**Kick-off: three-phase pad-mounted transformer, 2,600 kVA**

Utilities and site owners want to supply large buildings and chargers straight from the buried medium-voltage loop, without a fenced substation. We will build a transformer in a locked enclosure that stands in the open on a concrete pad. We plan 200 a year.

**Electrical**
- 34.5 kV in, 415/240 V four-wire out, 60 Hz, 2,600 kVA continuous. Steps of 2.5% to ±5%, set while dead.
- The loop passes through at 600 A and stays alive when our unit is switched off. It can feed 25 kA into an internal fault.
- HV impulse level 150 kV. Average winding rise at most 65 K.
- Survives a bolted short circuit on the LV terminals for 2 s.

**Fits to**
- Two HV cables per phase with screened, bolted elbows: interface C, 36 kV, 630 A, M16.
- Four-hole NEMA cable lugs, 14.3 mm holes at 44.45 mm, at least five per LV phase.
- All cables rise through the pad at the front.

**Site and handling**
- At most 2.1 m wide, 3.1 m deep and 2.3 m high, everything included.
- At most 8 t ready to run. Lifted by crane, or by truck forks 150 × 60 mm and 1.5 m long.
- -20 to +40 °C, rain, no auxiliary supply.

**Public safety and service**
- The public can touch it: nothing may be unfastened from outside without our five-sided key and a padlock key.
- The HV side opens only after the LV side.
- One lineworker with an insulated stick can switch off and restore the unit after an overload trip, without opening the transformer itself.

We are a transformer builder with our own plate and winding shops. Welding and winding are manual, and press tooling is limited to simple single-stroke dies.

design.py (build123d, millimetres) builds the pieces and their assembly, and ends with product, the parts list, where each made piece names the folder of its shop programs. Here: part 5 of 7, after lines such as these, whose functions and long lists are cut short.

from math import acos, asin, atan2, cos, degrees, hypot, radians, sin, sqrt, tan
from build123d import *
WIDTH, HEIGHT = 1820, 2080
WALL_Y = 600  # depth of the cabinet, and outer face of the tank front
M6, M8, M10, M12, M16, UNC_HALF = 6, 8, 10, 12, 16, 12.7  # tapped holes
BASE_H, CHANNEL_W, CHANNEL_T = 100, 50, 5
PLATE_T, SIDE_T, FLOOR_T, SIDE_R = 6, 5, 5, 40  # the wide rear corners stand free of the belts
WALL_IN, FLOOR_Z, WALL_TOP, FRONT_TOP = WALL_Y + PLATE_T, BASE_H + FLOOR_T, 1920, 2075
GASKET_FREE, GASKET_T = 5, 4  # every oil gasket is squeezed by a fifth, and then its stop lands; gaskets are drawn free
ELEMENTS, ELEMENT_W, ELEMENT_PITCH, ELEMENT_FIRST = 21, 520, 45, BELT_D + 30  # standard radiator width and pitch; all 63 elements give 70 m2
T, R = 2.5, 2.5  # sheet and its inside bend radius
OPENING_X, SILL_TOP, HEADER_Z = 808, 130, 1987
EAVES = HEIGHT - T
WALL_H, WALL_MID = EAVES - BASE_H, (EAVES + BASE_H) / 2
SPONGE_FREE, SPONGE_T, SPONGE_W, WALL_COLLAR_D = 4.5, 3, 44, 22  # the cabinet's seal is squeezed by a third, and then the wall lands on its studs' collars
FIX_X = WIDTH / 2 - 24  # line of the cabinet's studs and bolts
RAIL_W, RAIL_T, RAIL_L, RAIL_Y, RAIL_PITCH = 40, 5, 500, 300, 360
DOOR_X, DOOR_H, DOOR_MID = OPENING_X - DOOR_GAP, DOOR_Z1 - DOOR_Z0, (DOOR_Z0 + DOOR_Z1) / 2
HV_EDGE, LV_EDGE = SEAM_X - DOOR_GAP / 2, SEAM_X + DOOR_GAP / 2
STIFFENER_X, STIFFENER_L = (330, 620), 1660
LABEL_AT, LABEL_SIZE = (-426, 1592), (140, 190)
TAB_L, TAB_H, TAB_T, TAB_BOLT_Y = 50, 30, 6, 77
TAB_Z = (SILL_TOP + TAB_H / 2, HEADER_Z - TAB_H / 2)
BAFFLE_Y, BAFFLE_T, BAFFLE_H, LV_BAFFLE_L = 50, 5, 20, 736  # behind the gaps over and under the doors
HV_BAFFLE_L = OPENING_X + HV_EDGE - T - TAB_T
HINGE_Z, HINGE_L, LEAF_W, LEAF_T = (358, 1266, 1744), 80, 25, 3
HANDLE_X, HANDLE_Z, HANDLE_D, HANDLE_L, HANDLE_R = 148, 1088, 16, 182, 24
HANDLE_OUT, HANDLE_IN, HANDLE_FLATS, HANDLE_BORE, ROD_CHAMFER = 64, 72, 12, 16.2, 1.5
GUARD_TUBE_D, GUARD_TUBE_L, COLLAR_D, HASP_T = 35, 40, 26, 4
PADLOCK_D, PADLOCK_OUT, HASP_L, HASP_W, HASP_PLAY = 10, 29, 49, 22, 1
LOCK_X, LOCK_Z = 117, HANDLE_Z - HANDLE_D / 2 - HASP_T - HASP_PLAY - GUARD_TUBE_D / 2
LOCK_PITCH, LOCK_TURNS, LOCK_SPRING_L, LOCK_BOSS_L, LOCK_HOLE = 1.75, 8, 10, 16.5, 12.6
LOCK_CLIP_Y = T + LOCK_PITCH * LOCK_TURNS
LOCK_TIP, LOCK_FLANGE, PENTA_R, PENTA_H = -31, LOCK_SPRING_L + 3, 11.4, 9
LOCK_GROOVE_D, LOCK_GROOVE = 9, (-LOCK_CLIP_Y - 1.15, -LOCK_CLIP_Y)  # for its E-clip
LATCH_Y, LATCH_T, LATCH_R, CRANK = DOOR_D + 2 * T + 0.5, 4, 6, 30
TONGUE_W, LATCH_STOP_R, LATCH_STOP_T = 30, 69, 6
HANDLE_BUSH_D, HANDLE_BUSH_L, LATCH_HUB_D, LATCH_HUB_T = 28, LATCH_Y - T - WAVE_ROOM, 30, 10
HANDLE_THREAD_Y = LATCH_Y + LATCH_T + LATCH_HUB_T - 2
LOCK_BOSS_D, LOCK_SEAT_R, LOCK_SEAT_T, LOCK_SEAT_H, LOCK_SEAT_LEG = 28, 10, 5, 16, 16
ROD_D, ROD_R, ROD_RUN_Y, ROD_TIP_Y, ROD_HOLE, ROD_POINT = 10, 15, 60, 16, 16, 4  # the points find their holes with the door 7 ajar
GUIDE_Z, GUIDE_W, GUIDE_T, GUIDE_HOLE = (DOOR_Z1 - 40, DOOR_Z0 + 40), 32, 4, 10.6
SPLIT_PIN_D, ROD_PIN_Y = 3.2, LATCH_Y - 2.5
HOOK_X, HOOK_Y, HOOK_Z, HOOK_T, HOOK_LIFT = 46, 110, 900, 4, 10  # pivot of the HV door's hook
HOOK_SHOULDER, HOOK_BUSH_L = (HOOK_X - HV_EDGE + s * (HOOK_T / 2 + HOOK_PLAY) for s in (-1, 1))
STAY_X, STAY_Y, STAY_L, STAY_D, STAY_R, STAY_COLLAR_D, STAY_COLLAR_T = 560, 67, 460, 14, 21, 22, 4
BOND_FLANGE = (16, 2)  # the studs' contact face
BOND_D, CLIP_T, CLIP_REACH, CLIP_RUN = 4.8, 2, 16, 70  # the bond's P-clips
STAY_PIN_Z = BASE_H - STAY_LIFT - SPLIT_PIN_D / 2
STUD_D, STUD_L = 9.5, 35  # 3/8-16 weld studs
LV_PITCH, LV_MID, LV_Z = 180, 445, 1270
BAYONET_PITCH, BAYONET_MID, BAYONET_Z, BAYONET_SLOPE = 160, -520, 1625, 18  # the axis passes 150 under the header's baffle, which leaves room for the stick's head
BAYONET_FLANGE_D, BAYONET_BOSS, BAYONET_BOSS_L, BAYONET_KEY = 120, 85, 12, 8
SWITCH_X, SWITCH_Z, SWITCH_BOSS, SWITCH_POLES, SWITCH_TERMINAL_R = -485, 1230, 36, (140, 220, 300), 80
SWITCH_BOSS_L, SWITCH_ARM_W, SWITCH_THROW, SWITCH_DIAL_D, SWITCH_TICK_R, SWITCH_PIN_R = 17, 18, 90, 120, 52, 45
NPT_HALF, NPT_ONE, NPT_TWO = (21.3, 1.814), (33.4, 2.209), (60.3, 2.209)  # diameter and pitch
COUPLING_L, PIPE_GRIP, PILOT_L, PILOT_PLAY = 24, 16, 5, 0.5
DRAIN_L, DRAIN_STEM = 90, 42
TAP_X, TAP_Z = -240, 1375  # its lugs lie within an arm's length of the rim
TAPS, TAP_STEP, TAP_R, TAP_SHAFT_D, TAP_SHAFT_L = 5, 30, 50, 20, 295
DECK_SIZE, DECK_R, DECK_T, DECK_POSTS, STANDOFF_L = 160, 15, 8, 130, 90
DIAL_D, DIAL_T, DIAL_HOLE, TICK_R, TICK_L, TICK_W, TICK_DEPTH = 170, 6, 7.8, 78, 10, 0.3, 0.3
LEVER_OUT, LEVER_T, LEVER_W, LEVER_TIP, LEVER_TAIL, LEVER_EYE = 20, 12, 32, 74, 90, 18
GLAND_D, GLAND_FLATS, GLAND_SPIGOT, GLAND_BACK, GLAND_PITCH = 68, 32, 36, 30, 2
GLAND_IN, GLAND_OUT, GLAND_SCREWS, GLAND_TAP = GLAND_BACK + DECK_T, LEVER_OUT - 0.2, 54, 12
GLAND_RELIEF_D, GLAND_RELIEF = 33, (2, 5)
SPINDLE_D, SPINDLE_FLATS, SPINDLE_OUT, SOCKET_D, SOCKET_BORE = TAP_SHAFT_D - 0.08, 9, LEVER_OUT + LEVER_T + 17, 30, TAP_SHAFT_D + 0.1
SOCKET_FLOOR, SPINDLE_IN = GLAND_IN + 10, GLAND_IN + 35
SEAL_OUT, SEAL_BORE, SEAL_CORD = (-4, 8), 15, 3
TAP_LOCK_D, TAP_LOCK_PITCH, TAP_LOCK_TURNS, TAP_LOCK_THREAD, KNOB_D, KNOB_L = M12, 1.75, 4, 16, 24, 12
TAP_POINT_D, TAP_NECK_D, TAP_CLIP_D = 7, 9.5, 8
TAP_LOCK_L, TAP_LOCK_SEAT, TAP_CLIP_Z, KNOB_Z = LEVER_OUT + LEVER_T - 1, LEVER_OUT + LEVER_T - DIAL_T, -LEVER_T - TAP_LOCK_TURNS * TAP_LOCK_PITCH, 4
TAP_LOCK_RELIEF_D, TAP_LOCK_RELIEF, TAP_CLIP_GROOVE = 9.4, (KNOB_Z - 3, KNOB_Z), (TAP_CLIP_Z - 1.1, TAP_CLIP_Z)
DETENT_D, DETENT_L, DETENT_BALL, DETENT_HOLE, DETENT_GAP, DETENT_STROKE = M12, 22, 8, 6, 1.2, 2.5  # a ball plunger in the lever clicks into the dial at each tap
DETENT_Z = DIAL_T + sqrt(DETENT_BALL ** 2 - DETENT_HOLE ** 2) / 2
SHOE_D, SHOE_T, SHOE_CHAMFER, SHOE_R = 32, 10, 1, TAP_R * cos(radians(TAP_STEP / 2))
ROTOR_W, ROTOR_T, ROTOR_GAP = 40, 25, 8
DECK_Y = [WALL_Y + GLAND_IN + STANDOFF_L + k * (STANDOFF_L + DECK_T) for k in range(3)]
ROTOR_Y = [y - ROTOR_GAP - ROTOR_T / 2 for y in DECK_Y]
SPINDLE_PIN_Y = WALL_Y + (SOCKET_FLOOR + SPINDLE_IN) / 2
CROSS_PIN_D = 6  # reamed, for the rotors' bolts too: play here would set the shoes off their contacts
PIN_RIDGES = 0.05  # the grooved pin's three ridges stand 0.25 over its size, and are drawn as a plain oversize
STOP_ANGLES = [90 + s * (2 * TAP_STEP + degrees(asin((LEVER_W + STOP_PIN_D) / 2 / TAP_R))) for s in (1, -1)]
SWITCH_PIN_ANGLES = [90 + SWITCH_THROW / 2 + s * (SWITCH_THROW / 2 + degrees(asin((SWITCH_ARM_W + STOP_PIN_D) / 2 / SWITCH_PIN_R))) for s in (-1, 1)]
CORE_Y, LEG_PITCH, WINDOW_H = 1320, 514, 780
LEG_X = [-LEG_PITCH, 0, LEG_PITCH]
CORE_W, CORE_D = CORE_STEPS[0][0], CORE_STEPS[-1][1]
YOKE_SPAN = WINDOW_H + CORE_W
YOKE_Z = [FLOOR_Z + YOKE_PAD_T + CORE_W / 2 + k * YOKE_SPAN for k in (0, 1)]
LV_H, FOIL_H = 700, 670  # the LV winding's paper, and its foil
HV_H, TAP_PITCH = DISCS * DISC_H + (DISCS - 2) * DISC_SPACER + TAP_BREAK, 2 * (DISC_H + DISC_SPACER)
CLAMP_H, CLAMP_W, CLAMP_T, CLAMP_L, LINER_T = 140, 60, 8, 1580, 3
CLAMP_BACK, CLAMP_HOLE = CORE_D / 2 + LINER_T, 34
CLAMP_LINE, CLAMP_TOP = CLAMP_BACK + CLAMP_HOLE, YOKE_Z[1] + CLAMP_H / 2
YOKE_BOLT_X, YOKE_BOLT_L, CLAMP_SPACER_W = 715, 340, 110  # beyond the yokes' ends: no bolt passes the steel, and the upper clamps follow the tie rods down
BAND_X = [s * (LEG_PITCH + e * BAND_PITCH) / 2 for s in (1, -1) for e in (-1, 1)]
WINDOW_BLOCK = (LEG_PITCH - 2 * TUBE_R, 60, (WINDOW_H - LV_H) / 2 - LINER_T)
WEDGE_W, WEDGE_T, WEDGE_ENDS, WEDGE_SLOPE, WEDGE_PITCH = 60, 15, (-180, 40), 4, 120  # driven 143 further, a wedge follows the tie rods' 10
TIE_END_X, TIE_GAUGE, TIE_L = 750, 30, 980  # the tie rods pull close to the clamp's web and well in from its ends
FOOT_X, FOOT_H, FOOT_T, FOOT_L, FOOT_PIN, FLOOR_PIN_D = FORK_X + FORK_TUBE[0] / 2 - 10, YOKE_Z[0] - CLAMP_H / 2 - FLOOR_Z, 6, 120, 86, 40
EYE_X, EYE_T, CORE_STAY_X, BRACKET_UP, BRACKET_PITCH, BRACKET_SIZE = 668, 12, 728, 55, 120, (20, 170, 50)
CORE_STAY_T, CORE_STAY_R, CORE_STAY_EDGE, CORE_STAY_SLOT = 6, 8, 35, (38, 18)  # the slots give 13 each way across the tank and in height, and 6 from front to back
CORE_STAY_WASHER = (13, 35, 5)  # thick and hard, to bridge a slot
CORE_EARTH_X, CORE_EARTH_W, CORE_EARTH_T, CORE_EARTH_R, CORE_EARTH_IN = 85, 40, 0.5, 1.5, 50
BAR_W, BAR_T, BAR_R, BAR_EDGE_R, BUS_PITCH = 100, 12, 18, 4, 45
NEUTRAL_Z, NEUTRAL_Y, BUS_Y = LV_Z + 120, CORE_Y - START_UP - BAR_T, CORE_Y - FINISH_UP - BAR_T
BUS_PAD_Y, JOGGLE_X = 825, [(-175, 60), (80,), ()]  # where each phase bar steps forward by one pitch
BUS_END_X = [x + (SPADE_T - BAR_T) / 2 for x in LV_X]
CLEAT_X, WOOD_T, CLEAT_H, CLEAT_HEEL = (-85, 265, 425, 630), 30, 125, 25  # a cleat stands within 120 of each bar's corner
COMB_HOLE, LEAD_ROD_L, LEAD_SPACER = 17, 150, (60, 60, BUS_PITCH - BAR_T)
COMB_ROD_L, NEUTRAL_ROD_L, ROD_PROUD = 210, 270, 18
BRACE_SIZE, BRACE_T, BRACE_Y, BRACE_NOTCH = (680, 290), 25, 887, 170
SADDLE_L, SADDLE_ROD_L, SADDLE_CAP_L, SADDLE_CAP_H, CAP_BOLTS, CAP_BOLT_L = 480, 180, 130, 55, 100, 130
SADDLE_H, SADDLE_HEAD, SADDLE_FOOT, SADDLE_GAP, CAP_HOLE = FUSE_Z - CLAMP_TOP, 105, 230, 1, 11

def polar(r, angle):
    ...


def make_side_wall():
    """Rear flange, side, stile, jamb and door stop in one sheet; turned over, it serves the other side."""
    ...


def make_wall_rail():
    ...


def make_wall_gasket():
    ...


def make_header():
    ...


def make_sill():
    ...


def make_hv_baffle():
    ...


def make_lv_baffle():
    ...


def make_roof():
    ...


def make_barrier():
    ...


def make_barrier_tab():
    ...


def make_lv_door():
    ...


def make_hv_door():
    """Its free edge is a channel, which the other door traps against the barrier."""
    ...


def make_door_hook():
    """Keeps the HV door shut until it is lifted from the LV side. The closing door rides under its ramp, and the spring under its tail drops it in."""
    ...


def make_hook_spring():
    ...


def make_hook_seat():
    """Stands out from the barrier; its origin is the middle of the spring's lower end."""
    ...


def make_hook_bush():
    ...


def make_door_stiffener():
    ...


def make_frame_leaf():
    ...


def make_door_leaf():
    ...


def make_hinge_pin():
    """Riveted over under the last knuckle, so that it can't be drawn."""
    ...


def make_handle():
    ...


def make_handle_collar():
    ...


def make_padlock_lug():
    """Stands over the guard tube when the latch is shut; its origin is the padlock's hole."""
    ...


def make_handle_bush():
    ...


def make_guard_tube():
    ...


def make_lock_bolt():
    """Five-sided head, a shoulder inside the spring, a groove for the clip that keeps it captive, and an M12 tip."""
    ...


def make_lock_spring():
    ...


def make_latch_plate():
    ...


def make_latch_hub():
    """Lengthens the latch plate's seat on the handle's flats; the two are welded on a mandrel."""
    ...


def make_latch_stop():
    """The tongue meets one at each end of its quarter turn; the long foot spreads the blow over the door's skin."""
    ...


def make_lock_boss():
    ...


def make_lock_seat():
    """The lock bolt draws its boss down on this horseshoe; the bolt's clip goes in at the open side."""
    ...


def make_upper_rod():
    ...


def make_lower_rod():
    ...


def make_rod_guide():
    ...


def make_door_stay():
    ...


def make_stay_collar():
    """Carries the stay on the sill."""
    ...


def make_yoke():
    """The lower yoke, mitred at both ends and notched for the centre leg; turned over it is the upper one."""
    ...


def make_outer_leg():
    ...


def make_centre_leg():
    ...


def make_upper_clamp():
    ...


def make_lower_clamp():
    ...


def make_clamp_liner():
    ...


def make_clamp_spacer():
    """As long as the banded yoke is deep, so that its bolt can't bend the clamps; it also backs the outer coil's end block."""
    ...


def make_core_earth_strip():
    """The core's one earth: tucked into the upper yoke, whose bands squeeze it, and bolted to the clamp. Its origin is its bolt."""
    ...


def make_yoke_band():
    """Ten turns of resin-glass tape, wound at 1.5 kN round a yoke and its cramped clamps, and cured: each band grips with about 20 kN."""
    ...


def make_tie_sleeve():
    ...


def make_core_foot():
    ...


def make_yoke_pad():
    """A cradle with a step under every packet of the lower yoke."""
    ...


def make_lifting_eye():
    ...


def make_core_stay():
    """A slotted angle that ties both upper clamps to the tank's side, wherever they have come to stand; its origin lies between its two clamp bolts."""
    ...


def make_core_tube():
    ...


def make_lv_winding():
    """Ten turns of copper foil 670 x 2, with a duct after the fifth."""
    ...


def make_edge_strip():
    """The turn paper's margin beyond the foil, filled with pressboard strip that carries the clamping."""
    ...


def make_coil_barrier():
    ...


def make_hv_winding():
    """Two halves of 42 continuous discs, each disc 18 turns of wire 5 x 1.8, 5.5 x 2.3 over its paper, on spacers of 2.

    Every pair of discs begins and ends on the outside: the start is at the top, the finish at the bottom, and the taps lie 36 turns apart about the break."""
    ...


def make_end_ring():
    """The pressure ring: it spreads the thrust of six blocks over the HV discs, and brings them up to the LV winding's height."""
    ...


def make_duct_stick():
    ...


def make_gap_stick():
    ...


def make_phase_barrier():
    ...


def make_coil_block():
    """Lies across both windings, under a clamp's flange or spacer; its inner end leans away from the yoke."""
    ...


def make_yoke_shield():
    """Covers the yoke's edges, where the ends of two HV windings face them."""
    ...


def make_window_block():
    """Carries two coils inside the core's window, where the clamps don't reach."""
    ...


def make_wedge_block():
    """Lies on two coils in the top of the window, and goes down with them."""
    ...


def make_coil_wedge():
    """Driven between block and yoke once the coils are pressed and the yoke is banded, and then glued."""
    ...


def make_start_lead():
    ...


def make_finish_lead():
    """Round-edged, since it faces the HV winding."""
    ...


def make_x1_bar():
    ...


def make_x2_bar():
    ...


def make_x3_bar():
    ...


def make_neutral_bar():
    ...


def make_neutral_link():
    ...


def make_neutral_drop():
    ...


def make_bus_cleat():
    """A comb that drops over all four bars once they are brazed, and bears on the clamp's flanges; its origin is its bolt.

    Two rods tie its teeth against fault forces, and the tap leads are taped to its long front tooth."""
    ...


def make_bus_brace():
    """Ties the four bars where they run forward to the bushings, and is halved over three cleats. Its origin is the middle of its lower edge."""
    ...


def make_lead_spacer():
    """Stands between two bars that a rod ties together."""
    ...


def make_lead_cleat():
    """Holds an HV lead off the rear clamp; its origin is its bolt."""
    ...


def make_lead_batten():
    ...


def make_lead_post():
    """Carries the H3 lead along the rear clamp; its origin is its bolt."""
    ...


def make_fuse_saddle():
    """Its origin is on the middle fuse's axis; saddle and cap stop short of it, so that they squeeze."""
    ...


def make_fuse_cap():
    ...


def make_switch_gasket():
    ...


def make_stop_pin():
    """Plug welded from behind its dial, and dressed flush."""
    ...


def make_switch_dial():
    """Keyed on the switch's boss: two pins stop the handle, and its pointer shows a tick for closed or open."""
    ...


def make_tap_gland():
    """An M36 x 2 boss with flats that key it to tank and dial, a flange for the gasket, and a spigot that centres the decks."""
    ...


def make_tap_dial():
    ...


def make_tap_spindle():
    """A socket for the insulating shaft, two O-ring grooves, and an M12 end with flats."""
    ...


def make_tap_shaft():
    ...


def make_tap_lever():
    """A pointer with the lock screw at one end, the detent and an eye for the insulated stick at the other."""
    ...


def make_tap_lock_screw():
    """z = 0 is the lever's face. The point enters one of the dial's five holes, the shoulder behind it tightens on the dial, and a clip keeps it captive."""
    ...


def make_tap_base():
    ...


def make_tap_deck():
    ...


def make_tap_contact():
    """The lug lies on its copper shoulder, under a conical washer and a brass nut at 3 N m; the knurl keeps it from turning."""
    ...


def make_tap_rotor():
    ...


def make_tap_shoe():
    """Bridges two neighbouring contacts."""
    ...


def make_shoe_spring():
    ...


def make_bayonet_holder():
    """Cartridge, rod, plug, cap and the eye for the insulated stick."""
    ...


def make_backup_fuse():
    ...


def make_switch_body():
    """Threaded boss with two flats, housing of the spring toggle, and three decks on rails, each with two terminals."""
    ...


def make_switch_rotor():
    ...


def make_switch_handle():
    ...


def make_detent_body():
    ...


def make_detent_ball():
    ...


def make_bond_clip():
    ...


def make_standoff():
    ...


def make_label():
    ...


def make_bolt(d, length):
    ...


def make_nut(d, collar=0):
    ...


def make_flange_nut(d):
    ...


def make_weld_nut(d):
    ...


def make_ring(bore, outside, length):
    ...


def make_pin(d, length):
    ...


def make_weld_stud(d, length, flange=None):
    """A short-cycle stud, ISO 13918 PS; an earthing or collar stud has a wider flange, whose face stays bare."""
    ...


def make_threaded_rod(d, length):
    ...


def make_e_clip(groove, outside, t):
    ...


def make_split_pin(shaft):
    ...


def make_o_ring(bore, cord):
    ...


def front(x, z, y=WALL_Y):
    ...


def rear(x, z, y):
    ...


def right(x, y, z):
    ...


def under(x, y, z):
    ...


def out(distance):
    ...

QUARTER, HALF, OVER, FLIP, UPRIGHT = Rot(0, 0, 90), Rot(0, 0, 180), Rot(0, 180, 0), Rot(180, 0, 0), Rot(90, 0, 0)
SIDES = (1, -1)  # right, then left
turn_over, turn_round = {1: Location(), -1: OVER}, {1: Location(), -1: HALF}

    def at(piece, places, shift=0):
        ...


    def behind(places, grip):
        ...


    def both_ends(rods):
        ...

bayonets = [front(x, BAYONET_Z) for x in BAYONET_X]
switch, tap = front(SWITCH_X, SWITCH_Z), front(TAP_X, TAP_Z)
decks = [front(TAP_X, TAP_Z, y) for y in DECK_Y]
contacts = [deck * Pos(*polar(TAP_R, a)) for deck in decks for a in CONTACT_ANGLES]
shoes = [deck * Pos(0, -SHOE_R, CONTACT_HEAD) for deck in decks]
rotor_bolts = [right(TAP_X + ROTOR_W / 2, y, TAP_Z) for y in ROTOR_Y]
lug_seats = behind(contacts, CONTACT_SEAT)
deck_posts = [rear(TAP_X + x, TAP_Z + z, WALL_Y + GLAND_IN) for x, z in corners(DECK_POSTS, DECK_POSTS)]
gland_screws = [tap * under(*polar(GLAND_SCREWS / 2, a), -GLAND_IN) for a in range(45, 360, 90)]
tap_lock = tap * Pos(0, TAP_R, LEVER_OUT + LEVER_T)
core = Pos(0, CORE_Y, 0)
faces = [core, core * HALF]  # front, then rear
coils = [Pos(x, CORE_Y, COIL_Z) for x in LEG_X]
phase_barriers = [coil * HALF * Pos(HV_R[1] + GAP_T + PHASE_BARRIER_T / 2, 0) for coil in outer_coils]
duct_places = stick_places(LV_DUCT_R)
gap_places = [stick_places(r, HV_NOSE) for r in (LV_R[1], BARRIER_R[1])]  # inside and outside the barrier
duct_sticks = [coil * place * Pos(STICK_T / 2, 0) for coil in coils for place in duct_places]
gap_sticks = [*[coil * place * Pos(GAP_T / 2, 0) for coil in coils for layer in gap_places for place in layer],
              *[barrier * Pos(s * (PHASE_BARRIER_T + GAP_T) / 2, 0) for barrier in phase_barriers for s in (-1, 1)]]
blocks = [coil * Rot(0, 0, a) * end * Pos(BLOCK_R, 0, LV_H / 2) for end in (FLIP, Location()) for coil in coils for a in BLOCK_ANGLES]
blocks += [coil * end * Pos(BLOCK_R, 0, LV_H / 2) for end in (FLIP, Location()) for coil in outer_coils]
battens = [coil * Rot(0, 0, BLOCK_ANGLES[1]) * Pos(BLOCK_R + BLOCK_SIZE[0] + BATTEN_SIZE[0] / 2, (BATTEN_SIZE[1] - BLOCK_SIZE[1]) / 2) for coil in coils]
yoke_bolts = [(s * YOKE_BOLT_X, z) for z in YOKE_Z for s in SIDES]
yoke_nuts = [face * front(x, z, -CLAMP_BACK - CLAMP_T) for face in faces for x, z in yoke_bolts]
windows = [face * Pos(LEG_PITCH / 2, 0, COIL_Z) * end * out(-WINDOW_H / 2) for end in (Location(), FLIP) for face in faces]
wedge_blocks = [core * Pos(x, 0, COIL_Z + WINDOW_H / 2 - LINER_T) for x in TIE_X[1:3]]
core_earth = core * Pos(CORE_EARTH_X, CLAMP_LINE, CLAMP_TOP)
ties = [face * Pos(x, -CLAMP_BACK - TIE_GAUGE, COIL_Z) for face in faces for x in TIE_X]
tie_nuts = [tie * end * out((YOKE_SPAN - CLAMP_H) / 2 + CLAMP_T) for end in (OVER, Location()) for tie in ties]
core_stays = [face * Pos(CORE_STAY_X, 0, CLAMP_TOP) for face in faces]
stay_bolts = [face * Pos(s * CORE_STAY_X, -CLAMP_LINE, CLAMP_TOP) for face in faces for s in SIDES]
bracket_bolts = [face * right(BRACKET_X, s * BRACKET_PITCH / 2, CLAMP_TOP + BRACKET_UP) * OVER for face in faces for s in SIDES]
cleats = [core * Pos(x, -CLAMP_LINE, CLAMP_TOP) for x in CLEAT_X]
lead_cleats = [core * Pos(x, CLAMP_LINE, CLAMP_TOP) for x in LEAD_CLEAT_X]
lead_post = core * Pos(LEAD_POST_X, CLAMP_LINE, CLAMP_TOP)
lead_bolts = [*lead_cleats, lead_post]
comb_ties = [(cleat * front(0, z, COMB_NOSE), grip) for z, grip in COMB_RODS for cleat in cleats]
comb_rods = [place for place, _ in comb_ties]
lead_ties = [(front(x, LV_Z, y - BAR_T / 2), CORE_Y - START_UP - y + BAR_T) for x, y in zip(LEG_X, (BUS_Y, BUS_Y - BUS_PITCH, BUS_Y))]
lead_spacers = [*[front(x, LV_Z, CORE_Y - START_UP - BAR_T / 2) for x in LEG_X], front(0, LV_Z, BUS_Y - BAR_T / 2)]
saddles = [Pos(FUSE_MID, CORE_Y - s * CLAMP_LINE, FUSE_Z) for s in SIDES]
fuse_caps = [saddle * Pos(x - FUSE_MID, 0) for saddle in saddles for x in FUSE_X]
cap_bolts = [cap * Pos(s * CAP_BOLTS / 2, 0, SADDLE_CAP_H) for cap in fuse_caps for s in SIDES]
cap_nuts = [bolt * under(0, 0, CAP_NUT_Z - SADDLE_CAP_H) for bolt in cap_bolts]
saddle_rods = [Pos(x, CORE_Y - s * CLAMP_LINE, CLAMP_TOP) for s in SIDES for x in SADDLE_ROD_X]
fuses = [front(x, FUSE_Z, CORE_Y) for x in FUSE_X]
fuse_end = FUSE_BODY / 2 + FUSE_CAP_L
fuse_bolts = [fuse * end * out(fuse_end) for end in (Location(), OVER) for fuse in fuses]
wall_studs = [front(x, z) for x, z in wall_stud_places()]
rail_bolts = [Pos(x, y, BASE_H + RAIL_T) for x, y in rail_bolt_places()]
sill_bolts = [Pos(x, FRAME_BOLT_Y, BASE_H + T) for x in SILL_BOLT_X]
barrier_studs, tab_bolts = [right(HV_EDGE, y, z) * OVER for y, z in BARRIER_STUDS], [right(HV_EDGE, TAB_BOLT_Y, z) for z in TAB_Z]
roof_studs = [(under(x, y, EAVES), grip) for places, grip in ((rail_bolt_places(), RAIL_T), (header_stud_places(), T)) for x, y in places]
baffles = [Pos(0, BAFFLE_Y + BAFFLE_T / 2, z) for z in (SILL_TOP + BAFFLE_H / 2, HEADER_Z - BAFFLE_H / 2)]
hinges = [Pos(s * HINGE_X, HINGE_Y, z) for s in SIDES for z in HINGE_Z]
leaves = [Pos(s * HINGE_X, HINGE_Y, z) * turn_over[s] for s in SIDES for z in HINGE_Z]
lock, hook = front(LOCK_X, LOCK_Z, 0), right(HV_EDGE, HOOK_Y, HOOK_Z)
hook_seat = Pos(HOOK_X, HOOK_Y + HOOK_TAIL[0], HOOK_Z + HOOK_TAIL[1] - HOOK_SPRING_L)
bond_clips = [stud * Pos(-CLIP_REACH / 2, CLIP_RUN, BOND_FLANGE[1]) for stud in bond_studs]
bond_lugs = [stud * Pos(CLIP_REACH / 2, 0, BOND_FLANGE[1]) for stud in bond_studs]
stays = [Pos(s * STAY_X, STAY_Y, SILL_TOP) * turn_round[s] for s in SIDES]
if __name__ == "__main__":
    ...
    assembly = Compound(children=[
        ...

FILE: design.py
        *at(make_bayonet_holder(), [place * Rot(-BAYONET_SLOPE, 0, 0) for place in bayonets]),  # Bayonet holder

        switch * make_switch_body(),  # Switch body-1
        switch * make_switch_rotor(),  # Switch rotor-1
        *at(make_switch_gasket(), [switch, tap], -PLATE_T - GASKET_T),  # Switch gasket
        switch * make_switch_dial(),  # Switch dial-1
        *at(make_stop_pin(), [switch * Pos(*polar(SWITCH_PIN_R, a)) for a in SWITCH_PIN_ANGLES]),  # Stop pin
        *at(make_nut(SWITCH_BOSS), [switch, tap], DIAL_T),  # Switch nut
        switch * out(18) * make_switch_handle(),  # Switch handle-1
        switch * out(33) * make_bolt(6, 16),  # Switch screw-1

        tap * make_tap_gland(),  # Tap gland-1
        tap * make_tap_dial(),  # Tap dial-1

        *at(make_stop_pin(), [tap * Pos(*polar(TAP_R, a)) for a in STOP_ANGLES]),  # Stop pin
        tap * make_tap_spindle(),  # Tap spindle-1
        *at(make_o_ring(SEAL_BORE, SEAL_CORD), [tap * out(z) for z in SEAL_OUT]),  # Spindle seal
        tap * out(LEVER_OUT) * make_tap_lever(),  # Tap lever-1
        tap * out(LEVER_OUT + LEVER_T) * make_nut(12, collar=3.6),  # Lever nut-1
        tap_lock * make_tap_lock_screw(),  # Tap lock screw-1
        tap_lock * out(TAP_CLIP_Z - 1) * make_e_clip(TAP_CLIP_D, 16, 1),  # Tap lock clip-1
        tap * Pos(0, -TAP_R, DIAL_T + DETENT_GAP) * make_detent_body(),  # Detent body-1
        tap * Pos(0, -TAP_R, DETENT_Z) * make_detent_ball(),  # Detent ball-1
        rear(TAP_X, TAP_Z, WALL_Y + SOCKET_FLOOR) * make_tap_shaft(),  # Tap shaft-1
        right(TAP_X - SOCKET_D / 2, SPINDLE_PIN_Y, TAP_Z) * make_pin(CROSS_PIN_D + PIN_RIDGES, SOCKET_D),  # Spindle pin-1
        *at(make_tap_rotor(), [front(TAP_X, TAP_Z, y) for y in ROTOR_Y]),  # Tap rotor
        *at(make_bolt(6, 50), rotor_bolts),  # Rotor bolt
        *at(make_nut(6), behind(rotor_bolts, ROTOR_W)),  # Rotor nut
        *at(make_tap_shoe(), shoes),  # Tap shoe
        *at(make_shoe_spring(), shoes, SHOE_T),  # Shoe spring
        *at(make_tap_deck(), decks),  # Tap deck
        *at(make_tap_contact(), contacts),  # Tap contact
        *at(make_ring(6.4, 14, 1.5), lug_seats),  # Contact washer
        *at(make_nut(6), lug_seats, 1.5),  # Lug nut
        tap * out(-GLAND_BACK) * make_tap_base(),  # Tap base-1
        *at(make_ring(6.4, 12, 1.6), gland_screws),  # Gland washer
        *at(make_bolt(6, 20), gland_screws, 1.6),  # Gland screw
        *at(make_bolt(8, 20), [post * under(0, 0, -DECK_T) for post in deck_posts]),  # Standoff screw
        *at(make_standoff(), [post * out(y - DECK_Y[0]) for y in DECK_Y for post in deck_posts]),  # Standoff
        *at(make_nut(8), deck_posts, len(DECK_Y) * (STANDOFF_L + DECK_T)),  # Deck nut

        *at(make_yoke(), [core * out(YOKE_Z[0]), core * out(YOKE_Z[1]) * OVER]),  # Yoke
        *at(make_outer_leg(), [coils[0] * HALF, coils[2]]),  # Outer leg
        coils[1] * make_centre_leg(),  # Centre leg-1
        *at(make_lower_clamp(), [face * Pos(0, -CLAMP_BACK, YOKE_Z[0]) * HALF * OVER for face in faces]),  # Lower clamp
        *at(make_upper_clamp(), [face * Pos(0, -CLAMP_BACK, YOKE_Z[1]) * HALF for face in faces]),  # Upper clamp
        *at(make_clamp_liner(), [face * front(0, z, -CORE_D / 2) for z in YOKE_Z for face in faces]),  # Clamp liner
        *at(make_clamp_spacer(), [core * front(x, z, 0) for x, z in yoke_bolts]),  # Clamp spacer
        core_earth * make_core_earth_strip(),  # Core earth strip-1
        core_earth * out(CORE_EARTH_T) * make_ring(13, 29, 3),  # Core earth washer-1
        core_earth * out(CORE_EARTH_T + 3) * make_bolt(12, 30),  # Core earth bolt-1
        *at(make_core_foot(), [face * Pos(s * FOOT_X, -CLAMP_BACK, FLOOR_Z + FOOT_H / 2) * HALF for face in faces for s in SIDES]),  # Core foot
        *at(make_yoke_pad(), [core * Pos(x, 0, FLOOR_Z) * QUARTER * UPRIGHT for x in LEG_X]),  # Yoke pad
        *at(make_lifting_eye(), [face * Pos(s * EYE_X, -CLAMP_BACK - CLAMP_W / 2, CLAMP_TOP) * QUARTER * UPRIGHT for face in faces for s in SIDES]),  # Lifting eye
        *at(make_yoke_band(), [Pos(x, CORE_Y, z) * QUARTER * UPRIGHT for z in YOKE_Z for x in BAND_X]),  # Yoke band
        *at(make_threaded_rod(16, YOKE_BOLT_L), [core * front(x, z, -YOKE_BOLT_L / 2) for x, z in yoke_bolts]),  # Yoke bolt
        *at(make_ring(17, 39, 4), yoke_nuts),  # Yoke washer
        *at(make_nut(16), yoke_nuts, 4),  # Yoke nut
        *at(make_threaded_rod(16, TIE_L), ties, TIE_L / 2),  # Tie rod
        *at(make_tie_sleeve(), ties, (CLAMP_H - YOKE_SPAN) / 2),  # Tie sleeve
        *at(make_ring(17, 39, 4), tie_nuts),  # Tie washer
        *at(make_nut(16), tie_nuts, 4),  # Tie nut
        *at(make_core_stay(), core_stays),  # Core stay
        *at(make_ring(*CORE_STAY_WASHER), stay_bolts + bracket_bolts, CORE_STAY_T),  # Core stay washer
        *at(make_bolt(12, 35), stay_bolts, CORE_STAY_T + CORE_STAY_WASHER[2]),  # Core stay bolt
        *at(make_bolt(12, 25), bracket_bolts, CORE_STAY_T + CORE_STAY_WASHER[2]),  # Bracket bolt
        *at(make_nut(12), [place * under(0, 0, -CLAMP_T) for place in (*stay_bolts, *cleats, *lead_bolts, core_earth)]),  # Clamp nut

        *at(make_core_tube(), coils),  # Core tube
        *at(make_lv_winding(), coils),  # LV winding
        *at(make_edge_strip(), [coil * out(end * (LV_H + FOIL_H) / 4) for coil in coils for end in (-1, 1)]),  # Edge strip
        *at(make_coil_barrier(), coils),  # Coil barrier
        *at(make_hv_winding(), coils),  # HV winding
        *at(make_end_ring(), [coil * out(end * (LV_H + HV_H) / 4) for coil in coils for end in (-1, 1)]),  # End ring
        *at(make_duct_stick(), duct_sticks),  # Duct stick
        *at(make_gap_stick(), gap_sticks),  # Gap stick
        *at(make_phase_barrier(), phase_barriers),  # Phase barrier
        *at(make_coil_block(), blocks),  # Coil block
        *at(make_yoke_shield(), windows),  # Yoke shield
        *at(make_window_block(), windows[:2], LINER_T + WINDOW_BLOCK[2] / 2),  # Window block
        *at(make_wedge_block(), wedge_blocks),  # Wedge block
        *at(make_coil_wedge(), [block * Pos(s * WEDGE_PITCH / 2, 0) for block in wedge_blocks for s in SIDES]),  # Coil wedge
        *at(make_start_lead(), coils),  # Start lead
        *at(make_finish_lead(), coils),  # Finish lead
        Pos(LEG_X[0], BUS_Y, LV_Z) * make_x1_bar(),  # X1 bar-1
        Pos(LEG_X[1], BUS_Y, LV_Z) * make_x2_bar(),  # X2 bar-1
        Pos(LEG_X[2], BUS_Y, LV_Z) * make_x3_bar(),  # X3 bar-1
        Pos(0, NEUTRAL_Y, NEUTRAL_Z) * make_neutral_bar(),  # Neutral bar-1
        Pos(BUS_END_X[0] - BAR_T, NEUTRAL_Y - BAR_T, NEUTRAL_Z) * make_neutral_link(),  # Neutral link-1
        Pos(BUS_END_X[0], BUS_PAD_Y, LV_Z) * make_neutral_drop(),  # Neutral drop-1
        *at(make_lead_spacer(), lead_spacers),  # Lead spacer
        *at(make_threaded_rod(16, LEAD_ROD_L), [place for place, _ in lead_ties], ROD_PROUD),  # Lead rod
        *at(make_nut(16), both_ends(lead_ties)),  # Lead nut
        *at(make_bus_cleat(), cleats),  # Bus cleat
        *at(make_ring(13, 24, 2.5), cleats, CLEAT_H),  # Cleat washer
        *at(make_bolt(12, 150), cleats, CLEAT_H + 2.5),  # Cleat bolt
        *at(make_threaded_rod(16, COMB_ROD_L), comb_rods[:len(cleats)], ROD_PROUD),  # Comb rod
        *at(make_threaded_rod(16, NEUTRAL_ROD_L), comb_rods[len(cleats):], ROD_PROUD),  # Long comb rod
        *at(make_nut(16), both_ends(comb_ties)),  # Comb nut
        front(LV_MID, LV_Z - BAR_W / 2, BRACE_Y + BRACE_T) * make_bus_brace(),  # Bus brace-1
        *at(make_lead_cleat(), lead_cleats),  # Lead cleat
        *at(make_lead_batten(), battens),  # Lead batten
        lead_post * make_lead_post(),  # Lead post-1
        *at(make_ring(13, 24, 2.5), lead_bolts, WOOD_T),  # Cleat washer
        *at(make_bolt(12, 55), lead_bolts, WOOD_T + 2.5),  # Lead cleat bolt
        *at(make_fuse_saddle(), saddles),  # Fuse saddle
        *at(make_fuse_cap(), fuse_caps),  # Fuse cap
        *at(make_ring(10.5, 20, 2), cap_bolts + cap_nuts),  # Cap washer
        *at(make_bolt(10, CAP_BOLT_L), cap_bolts, 2),  # Cap bolt
        *at(make_nut(10), cap_nuts, 2),  # Cap nut
        *at(make_threaded_rod(12, SADDLE_ROD_L), saddle_rods, SADDLE_ROD_L - 25),  # Saddle rod
        *at(make_nut(12), [*[rod * under(0, 0, -CLAMP_T) for rod in saddle_rods], *[rod * out(SADDLE_H - SADDLE_GAP) for rod in saddle_rods]]),  # Saddle nut
        *at(make_backup_fuse(), fuses),  # Backup fuse
        *at(make_ring(8.4, 18, 2), fuse_bolts),  # Fuse washer
        *at(make_bolt(8, 16), fuse_bolts, 2),  # Fuse bolt

        *at(make_weld_stud(10, 20, (WALL_COLLAR_D, SPONGE_T)), wall_studs),  # Wall stud
        *at(make_wall_gasket(), [front(s * FIX_X, WALL_MID) * turn_round[s] for s in SIDES]),  # Wall gasket
        *at(make_side_wall(), [out(WALL_MID) * turn_over[s] for s in SIDES]),  # Side wall
        *at(make_flange_nut(10), wall_studs, SPONGE_T + T),  # Wall nut
        *at(make_wall_rail(), [Pos(s * (WIDTH / 2 - T - RAIL_W / 2), RAIL_Y, z) * turn_round[s] for s in SIDES for z in (BASE_H, EAVES - RAIL_T)]),  # Wall rail
        *at(make_ring(8.4, 16, 1.6), rail_bolts),  # Rail washer
        *at(make_bolt(8, 20), rail_bolts, 1.6),  # Rail bolt
        *at(make_weld_nut(8), behind(rail_bolts, RAIL_T + CHANNEL_T)),  # Rail nut
        out(HEADER_Z) * make_header(),  # Header-1
        out((BASE_H + SILL_TOP) / 2) * make_sill(),  # Sill-1
        *at(make_bolt(8, 16), sill_bolts),  # Sill bolt
        *at(make_weld_nut(8), behind(sill_bolts, T + CHANNEL_T)),  # Sill nut
        *at(make_hv_baffle(), [place * Pos(HV_BAFFLE_L / 2 - OPENING_X, 0) for place in baffles]),  # HV baffle
        *at(make_lv_baffle(), [place * Pos(OPENING_X - LV_BAFFLE_L / 2, 0) for place in baffles]),  # LV baffle
        Pos(HV_EDGE, 0, 0) * make_barrier(),  # Barrier-1
        *at(make_barrier_tab(), [Pos(HV_EDGE - T, TAB_BOLT_Y, z) for z in TAB_Z]),  # Barrier tab
        *at(make_weld_stud(8, 16), barrier_studs),  # Barrier stud
        *at(make_flange_nut(8), barrier_studs, T),  # Barrier nut
        *at(make_bolt(8, 16), tab_bolts),  # Tab bolt
        *at(make_weld_nut(8), behind(tab_bolts, T + TAB_T)),  # Tab nut
        Pos(HOOK_X, HOOK_Y, HOOK_Z) * make_door_hook(),  # Door hook-1
        hook_seat * make_hook_spring(),  # Hook spring-1
        hook_seat * UPRIGHT * make_hook_seat(),  # Hook seat-1
        hook * make_hook_bush(),  # Hook bush-1
        hook * out(HOOK_BUSH_L) * make_ring(8.4, 16, 1.6),  # Hook washer-1
        hook * out(HOOK_BUSH_L + 1.6) * make_bolt(8, 40),  # Hook bolt-1
        hook * under(0, 0, -T) * make_weld_nut(8),  # Hook nut-1
        Pos(0, WALL_IN / 2, HEIGHT) * make_roof(),  # Roof-1
        *at(make_weld_stud(8, 20), [place for place, _ in roof_studs]),  # Roof stud
        *at(make_flange_nut(8), [place * out(grip) for place, grip in roof_studs]),  # Roof nut

        out(DOOR_MID) * make_lv_door(),  # LV door-1
        out(DOOR_MID) * make_hv_door(),  # HV door-1
        *at(make_door_stiffener(), [Pos(s * x, T, DOOR_MID) for s in SIDES for x in STIFFENER_X]),  # Door stiffener
        front(*LABEL_AT, 0) * make_label(),  # Label-1
        *at(make_frame_leaf(), leaves),  # Frame leaf
        *at(make_door_leaf(), [leaf * OVER for leaf in leaves]),  # Door leaf
        *at(make_hinge_pin(), hinges, HINGE_L / 2),  # Hinge pin
        rear(HANDLE_X, HANDLE_Z, T) * make_handle_bush(),  # Handle bush-1
        rear(HANDLE_X, HANDLE_Z, T + HANDLE_BUSH_L) * make_ring(17, 30, 0.5),  # Handle washer-1
        Pos(HANDLE_X, 0, HANDLE_Z) * make_handle(),  # Handle-1
        front(HANDLE_X, HANDLE_Z, 0) * make_handle_collar(),  # Handle collar-1
        Pos(LOCK_X, -PADLOCK_OUT, LOCK_Z + GUARD_TUBE_D / 2 + HASP_PLAY) * make_padlock_lug(),  # Padlock lug-1
        Pos(HANDLE_X, LATCH_Y, HANDLE_Z) * make_latch_plate(),  # Latch plate-1
        rear(HANDLE_X, HANDLE_Z, LATCH_Y + LATCH_T) * make_latch_hub(),  # Latch hub-1
        rear(HANDLE_X, HANDLE_Z, LATCH_Y + LATCH_T + LATCH_HUB_T) * make_nut(16, collar=4.8),  # Handle nut-1
        front(LOCK_X, LOCK_Z, LATCH_Y) * make_lock_boss(),  # Lock boss-1
        Pos(HANDLE_X - LATCH_STOP_R, T, HANDLE_Z - TONGUE_W / 2) * Rot(0, 90, 0) * make_latch_stop(),  # Latch stop-1
        Pos(HANDLE_X + TONGUE_W / 2, T, HANDLE_Z + LATCH_STOP_R) * make_latch_stop(),  # Latch stop-2
        lock * out(-T - LOCK_SEAT_H / 2) * make_lock_seat(),  # Lock seat-1
        lock * make_guard_tube(),  # Guard tube-1
        lock * make_lock_bolt(),  # Lock bolt-1
        lock * make_lock_spring(),  # Lock spring-1
        lock * out(-LOCK_CLIP_Y - 1.1) * QUARTER * make_e_clip(9, 18.5, 1.1),  # Lock clip-1
        Pos(HANDLE_X, 0, HANDLE_Z + CRANK) * make_upper_rod(),  # Upper rod-1
        Pos(HANDLE_X, 0, HANDLE_Z - CRANK) * OVER * make_lower_rod(),  # Lower rod-1
        *at(make_rod_guide(), [Pos(HANDLE_X, ROD_TIP_Y, z) for z in GUIDE_Z]),  # Rod guide
        *at(make_weld_stud(8, 20, BOND_FLANGE), bond_lugs + bond_clips, -BOND_FLANGE[1]),  # Bond stud
        *at(make_bond_clip(), bond_clips),  # Bond clip
        *at(make_flange_nut(8), [*bond_lugs, *[clip * out(CLIP_T) for clip in bond_clips]]),  # Bond nut
        *at(make_door_stay(), stays),  # Door stay
        *at(make_stay_collar(), stays),  # Stay collar
        *at(make_split_pin(ROD_D), [right(HANDLE_X, ROD_PIN_Y, HANDLE_Z + e * CRANK) for e in (1, -1)]),  # Split pin
        *at(make_split_pin(STAY_D), [right(s * STAY_X, STAY_Y, STAY_PIN_Z) * QUARTER for s in SIDES]),  # Stay split pin
    ])

    # ================================================================ product
    GREEN, STEEL, STAINLESS, COPPER, TINNED = "#3a5a45 paint", "steel", "stainless steel", "copper", "tin"
    PAPER, WOOD, RESIN, LAMINATE, NITRILE = "#c9a066 paper", "beech", "#8a4a32 plastic", "#b9c48f plastic", "black rubber"
    S235, S355, DC01, SS304, ETP = "mild steel S235", "structural steel S355", "steel DC01", "stainless steel 304", "copper ETP"
    ABOVE, BELOW, FRONT, BEHIND, RIGHT, LEFT = [0, 0, 1], [0, 0, -1], [0, -1, 0], [0, 1, 0], [1, 0, 0], [-1, 0, 0]
    bayonet_way = [0, -cos(radians(BAYONET_SLOPE)), sin(radians(BAYONET_SLOPE))]

    def made(material, finish, *names, **more):
        return {name: {"folder": name.lower().replace(" ", "_"), "material": material, "finish": finish, **more} for name in names}

    def thread(male, d, pitch, start, end):
        start, end = (v if isinstance(v, list) else [0, 0, v] for v in (start, end))
        return {"male": male, "d": d, "pitch": pitch, "from": start, "to": end}

    def unit(name, material, finish, grams, *threads):
        return {"bought": name, "material": material, "finish": finish, "grams": grams, **({"threads": list(threads)} if threads else {})}

    def n(name, first, last=None):
        """Copies by number: n("Pin", 3) is the first three, n("Pin", 4, 6) the next."""
        return [f"{name}-{k}" for k in (range(first, last + 1) if last else range(1, first + 1))]

    def join(how, host, *copies):
        return [[host, copy, how] for copy in copies]

    def put(way, travel, *copies):
        return {"put": list(copies), "from": way, "travel": travel}

    def lead_in(moves, *copies):
        return {"put": list(copies), "path": [[travel * v for v in way] for way, travel in moves]}

    def start(*copies):
        return {"put": list(copies)}

    def in_place(how, *copies):
        return {"put": list(copies), "in_place": how}

    def group(name, *steps):
        return {"group": name, "steps": list(steps)}

    def duct(k):
        return n("Duct stick", (k - 1) * len(duct_places) + 1, k * len(duct_places))

    def gap(k, layer):
        """The last stick of a layer lies over the finish lead."""
        count = len(gap_places[layer])
        return n("Gap stick", (2 * k + layer - 2) * count + 1, (2 * k + layer - 1) * count)

    def pair(name, k):
        return n(name, 2 * k + 1, 2 * k + 2)

    def elements(radiator):
        return [pair("Radiator panel", radiator * ELEMENTS + k) for k in range(ELEMENTS)]

    def bond_fixings(k):
        return [f"Bond clip-{k}", *[f"Bond {part}-{i}" for part in ("stud", "nut") for i in (k, k + 4)]]

    outer_sticks = n("Gap stick", len(gap_sticks) - 3, len(gap_sticks))
    bayonet_name = "bayonet expulsion fuse 38 kV 65 A, dual sensing, with sidewall housing"
    switch_name = "three-pole two-position load-break oil switch 38 kV 300 A with spring toggle"
    detent_name = "spring ball plunger M12 x 22, ball 8, 26 to 49 N"
    drain_name = "ball drain valve 1 in NPT with sampler"

    pieces = {
        **made(S355, GREEN, "Tank floor", "Tank front", "Tank side", "Tank rear", "Tank cover", "Side rib", "Rear rib", "Rib cap", "Front post", "Handhole lid", "Access lid"),
        **made(S355, "light grey paint", "Front rib", "Middle rib", "Lower clamp", "Upper clamp"),
        **made(S235, GREEN, "Base front", "Base rear", "Base side", "Base cross", "Tank channel", "Fork tube", "Fork cover", "Rim side", "Rim cross",
               "Lug pad", "Lifting lug", "Radiator header", "Header lid", "Header cap", "Header pad", "Radiator strap", "Radiator knee", "Drip tray", "HV baffle", "LV baffle",
               "Handhole flange", "Access flange", "Handhole guard", "Guard bar", "Guard hook", "Hook seat", "Support post", "Side wall", "Wall rail", "Header", "Sill", "Barrier",
               "Barrier tab", "Roof", "LV door", "HV door", "Door stiffener", "Handle bush", "Guard tube", "Rod guide", "Latch stop", "Lock seat"),
        **made(DC01, GREEN, "Radiator panel"),
        **made(S235, "light grey paint", "Floor pin", "Core bracket", "Core foot", "Lifting eye"),
        **made(S235, GREEN, "Cover eye", folder="lifting_eye"),
        **made(SS304, GREEN, "HV insert", "LV insert", "Frame leaf", "Door leaf", "Handle collar", "Padlock lug"),
        **made(SS304, GREEN, "Handle", threads=[thread(True, 16, 2, [0, HANDLE_IN, 0], [0, HANDLE_THREAD_Y, 0])]),
        **made(SS304, STAINLESS, "Earth pad", "Parking stand", "Nameplate", "HV clamp", "LV clamp", "Tap dial", "Tap spindle",
               "Switch dial", "Stop pin", "Latch plate", "Latch hub", "Door hook", "Door stay", "Stay collar", "Lock spring", "Shoe spring", "Hook spring"),
        **made(SS304, STAINLESS, "Hinge pin", set=True),
        **made("brass C360", "brass", "Hook bush"),
        **made(SS304, STAINLESS, "Tap lever", threads=[thread(False, TAP_LOCK_D, TAP_LOCK_PITCH, [0, s * TAP_R, 0], [0, s * TAP_R, LEVER_T]) for s in SIDES]),
        **made(SS304, STAINLESS, "Tap lock screw", threads=[thread(True, TAP_LOCK_D, TAP_LOCK_PITCH, TAP_LOCK_RELIEF[0], -TAP_LOCK_THREAD)]),
        **made("brass C360", "brass", "Tap gland", threads=[thread(True, SWITCH_BOSS, GLAND_PITCH, GLAND_OUT, GLAND_RELIEF[1])]),
        **made(S235, "zinc steel", "Upper rod", "Lower rod", "Core stay", "Gasket stop", "Access stop"),
        **made(SS304, STAINLESS, "Lock bolt", threads=[thread(True, 12, LOCK_PITCH, LOCK_GROOVE[0], LOCK_TIP)]),
        **made(SS304, STAINLESS, "Lock boss", threads=[thread(False, 12, LOCK_PITCH, 0, LOCK_BOSS_L)]),
        **made(ETP, TINNED, "Earth bar", "Neutral strap", "LV spade", "Core earth strip"),
        **made(ETP, "silver", "HV stem", "Loop link", "Tap shoe", "Tap contact"),
        **made(ETP, COPPER, "Start lead", "Finish lead", "X1 bar", "X2 bar", "X3 bar", "Neutral bar", "Neutral link", "Neutral drop"),

        **made("rubber NBR", NITRILE, "Handhole gasket", "Access gasket", "HV gasket", "LV gasket", "Spade seal", "Bayonet gasket", "Switch gasket"),
        **made("foam", "black rubber", "Wall gasket"),  # closed-cell neoprene sponge
        **made("cast epoxy", RESIN, "HV bushing", "LV bushing"),
        **made("GPO-3 laminate", "#a3302a plastic", "Spade support"),
        **made("G10 laminate", LAMINATE, "Tap shaft", "Tap rotor", "Tap base", "Tap deck"),
        **made("grain-oriented electrical steel", STEEL, "Yoke", "Outer leg", "Centre leg"),
        **made("copper winding", COPPER, "LV winding", "HV winding"),
        **made("insulation winding", PAPER, "Core tube", "Coil barrier", "Edge strip", "Tie sleeve"),
        **made("insulation winding", LAMINATE, "Yoke band"),
        **made("pressboard", PAPER, "Clamp liner", "Yoke shield", "Duct stick", "Phase barrier"),
        **made("laminated pressboard", PAPER, "Gap stick", "Bus cleat", "Bus brace"),
        # cross-laminated beech veneer, dried and soaked in oil
        **made("densified wood", WOOD, "Yoke pad", "Coil block", "Window block", "Wedge block", "Coil wedge", "End ring", "Clamp spacer",
               "Lead spacer", "Lead cleat", "Feed cleat", "Lead batten", "Lead post", "Fuse saddle", "Fuse cap"),

        "Bayonet housing": unit(bayonet_name, "PBT-GF30", "black plastic", 1300, thread(True, BAYONET_BOSS, 2, BAYONET_BOSS_L, -PLATE_T)),
        "Bayonet nut": unit("moulded lock nut M85 x 2", "PBT-GF30", "black plastic", 60, thread(False, BAYONET_BOSS, 2, 0, 10)),
        "Bayonet holder": unit(bayonet_name, "PBT-GF30", "#d9d2b8 plastic", 450),
        "Backup fuse": unit("under-oil current-limiting backup fuse 38 kV 140 A 50 kA", "filament-wound GRP", "#7d8f5a plastic", 4300,
                            *[thread(False, 8, 1.25, s * fuse_end, s * (fuse_end - 18)) for s in SIDES]),
        "Switch body": unit(switch_name, "G10 laminate", "#b08a55 plastic", 4200, thread(True, SWITCH_BOSS, 2, SWITCH_BOSS_L, -PLATE_T)),
        "Switch rotor": unit(switch_name, "copper", COPPER, 900, thread(False, 6, 1, 29, 13)),
        "Switch nut": unit("brass lock nut M36 x 2", "brass C360", "brass", 95, thread(False, SWITCH_BOSS, 2, 0, 10)),
        "Switch handle": unit("hook-stick switch handle, square 11", "brass CC754S", "brass", 200),
        "Flexible link": unit("laminated copper flexible connector 100 x 12, NEMA four-hole ends", "copper", COPPER, 2500),
        "HV screen": unit("brass gauze screen insert 53 x 75 with earth tag", "brass C260", "brass", 55),
        "Detent body": unit(detent_name, SS304, STAINLESS, 11, thread(True, DETENT_D, TAP_LOCK_PITCH, DETENT_L, 0)),
        "Detent ball": unit(detent_name, "stainless steel 420", STAINLESS, 2),
        "Level gauge": unit("magnetic oil level gauge 1 in NPT, dial 100", SS304, STAINLESS, 600, thread(True, *NPT_ONE, 0, -PIPE_GRIP)),
        "Thermometer": unit("dial thermometer 0 to 120 C with drag hand and well, 1/2 in NPT", SS304, STAINLESS, 550, thread(True, *NPT_HALF, 0, -PIPE_GRIP)),
        "Pressure gauge": unit("pressure-vacuum gauge 70 kPa, 1/2 in NPT", SS304, STAINLESS, 350, thread(True, *NPT_HALF, 0, -PIPE_GRIP)),
        "Relief valve": unit("relief valve 48 kPa 35 SCFM with pull ring, 1/2 in NPT", "brass C360", "brass", 180, thread(True, *NPT_HALF, 0, -PIPE_GRIP)),
        "Gas valve": unit("nitrogen charging valve with cap, 1/2 in NPT", "brass C360", "brass", 90, thread(True, *NPT_HALF, 0, -PIPE_GRIP)),
        "Relief device": unit("resealing pressure relief device 69 kPa with indicator, 2 in NPT", "aluminium A356", GREEN, 1200, thread(True, *NPT_TWO, 0, -PIPE_GRIP)),
        "Drain valve": unit(drain_name, "brass CW617N", "brass", 650, thread(True, *NPT_ONE, 0, -PIPE_GRIP), thread(False, *NPT_ONE, DRAIN_L, DRAIN_L - PIPE_GRIP - 2)),
        "Drain lever": unit(drain_name, SS304, STAINLESS, 200),
        "Pipe plug": unit("square-head pipe plug 1 in NPT", "brass C360", "brass", 150, thread(True, *NPT_ONE, 4, -PIPE_GRIP)),
        "Large coupling": unit("forged weld flange with pilot, 1 in NPT", S235, GREEN, 200, thread(False, *NPT_ONE, 0, COUPLING_L)),
        "Small coupling": unit("forged weld flange with pilot, 1/2 in NPT", S235, GREEN, 120, thread(False, *NPT_HALF, 0, COUPLING_L)),
        "Cover coupling": unit("forged weld flange with pilot, 2 in NPT", S235, GREEN, 470, thread(False, *NPT_TWO, 0, COUPLING_L)),
        "Bond clip": unit("cushioned P-clip 5, hole 8.4", SS304, STAINLESS, 6),
        "Standoff": unit("glass-epoxy standoff M8 x 90, male and female", "G10 laminate", LAMINATE, 42,
                         thread(False, 8, 1.25, 0, 22), thread(True, 8, 1.25, STANDOFF_L, STANDOFF_L + 20)),
        "Label": unit("self-adhesive vinyl label 140 x 190", "PVC", "white plastic", 8),

        "Bushing stud": unit("weld stud 3/8-16 x 35", SS304, STAINLESS, 17, thread(True, STUD_D, 1.588, 2, STUD_L)),
        "Wall stud": unit("collar weld stud M10 x 20, collar 22 x 3", SS304, STAINLESS, 18, thread(True, 10, 1.5, 4, 20)),
        "Roof stud": unit("weld stud M8 x 20", SS304, STAINLESS, 7, thread(True, 8, 1.25, 2, 20)),
        "Barrier stud": unit("weld stud M8 x 16", SS304, STAINLESS, 6, thread(True, 8, 1.25, 2, 16)),
        "Bond stud": unit("earthing weld stud M8 x 20, flange 16", SS304, STAINLESS, 9, thread(True, 8, 1.25, 2, 20)),
        "Bushing nut": unit("serrated flange nut 3/8-16", SS304, STAINLESS, 9, thread(False, STUD_D, 1.588, 0, 8.8)),
        "Wall nut": unit("serrated flange nut M10", SS304, STAINLESS, 11, thread(False, 10, 1.5, 0, 10)),
        **dict.fromkeys(("Roof nut", "Bond nut", "Barrier nut"), unit("serrated flange nut M8", SS304, STAINLESS, 7, thread(False, 8, 1.25, 0, 8))),
        "Fork cover bolt": unit("cup square bolt DIN 603 M6 x 20", SS304, STAINLESS, 8, thread(True, 6, 1, -4, -20)),
        "Fork cover nut": unit("serrated flange nut M6", SS304, STAINLESS, 3, thread(False, 6, 1, 0, 6)),
        **dict.fromkeys(("Hook nut", "Sill nut", "Rail nut", "Tab nut"),
                        unit("square weld nut DIN 928 M8", S235, GREEN, 8, thread(False, 8, 1.25, 0, 6.5))),
        "Deck nut": unit("glass-epoxy nut M8", "G10 laminate", LAMINATE, 2, thread(False, 8, 1.25, 0, 6.8)),
        "Standoff screw": unit("glass-epoxy hexagon head screw M8 x 20", "G10 laminate", LAMINATE, 3, thread(True, 8, 1.25, 0, -20)),
        "Rotor bolt": unit("glass-epoxy hexagon head bolt M6 x 50", "G10 laminate", LAMINATE, 3, thread(True, 6, 1, -32, -50)),
        "Rotor nut": unit("glass-epoxy nut M6", "G10 laminate", LAMINATE, 1, thread(False, 6, 1, 0, 5.2)),
        "Spindle pin": unit("grooved pin ISO 8740 6 x 30", SS304, STAINLESS, 7),
        **{name: unit(f"glass-epoxy threaded rod M16 x {length}", "G10 laminate", LAMINATE, grams, thread(True, 16, 2, 0, -length))
           for name, length, grams in (("Lead rod", LEAD_ROD_L, 52), ("Comb rod", COMB_ROD_L, 73), ("Long comb rod", NEUTRAL_ROD_L, 94))},
        **dict.fromkeys(("Comb nut", "Lead nut"), unit("glass-epoxy nut M16", "G10 laminate", LAMINATE, 8, thread(False, 16, 2, 0, 14.8))),
        "Saddle nut": unit("glass-epoxy nut M12", "G10 laminate", LAMINATE, 4, thread(False, 12, 1.75, 0, 10.8)),
        "Saddle rod": unit(f"glass-epoxy threaded rod M12 x {SADDLE_ROD_L}", "G10 laminate", LAMINATE, 39, thread(True, 12, 1.75, 0, -SADDLE_ROD_L)),
        "Cap bolt": unit("glass-epoxy hexagon head screw M10 x 130", "G10 laminate", LAMINATE, 21, thread(True, 10, 1.5, 0, -CAP_BOLT_L)),
        "Cap washer": unit("glass-epoxy washer 10.5 x 20 x 2", "G10 laminate", LAMINATE, 1),
        "Cap nut": unit("glass-epoxy nut M10", "G10 laminate", LAMINATE, 3, thread(False, 10, 1.5, 0, 8.4)),
        "Head washer": unit("large washer ISO 7093 M12, 13 x 37 x 3", S235, "zinc steel", 22),
        "Core stay washer": unit("hardened washer DIN 6340 M12, 13 x 35 x 5", "steel C45", "zinc steel", 33),
        **dict.fromkeys(("Yoke washer", "Tie washer"), unit("conical spring washer DIN 6796 M16", "spring steel", "zinc steel", 30)),
        **dict.fromkeys(("Fuse washer", "Feed washer"), unit("conical spring washer DIN 6796 M8", "spring steel", "zinc steel", 3)),
        "Contact washer": unit("conical spring washer DIN 6796 M6", "spring steel", "zinc steel", 1.5),
        "Lug nut": unit("brass hexagon nut M6", "brass C360", "brass", 2.5, thread(False, 6, 1, 0, 5.2)),
        "Stem washer": unit("conical spring washer 17 x 35 x 3 for copper studs, flat at 18 kN", "stainless spring steel 301", STAINLESS, 17),
        "Stem nut": unit("brass hexagon nut M16", "brass C360", "brass", 37, thread(False, 16, 2, 0, 14.8)),
        "Lid bolt": unit("hexagon flange screw DIN 6921 M10 x 20", "bolt steel 23MnB4", "zinc steel", 30, thread(True, 10, 1.5, 0, -20)),
        "Feed cleat screw": unit("hexagon flange screw DIN 6921 M6 x 40", "bolt steel 23MnB4", "zinc steel", 12, thread(True, 6, 1, -22, -40)),
        "Earth bolt": unit("hexagon bolt 1/2-13 UNC x 1 1/4", SS304, STAINLESS, 47, thread(True, UNC_HALF, 1.954, 0, -31.75)),
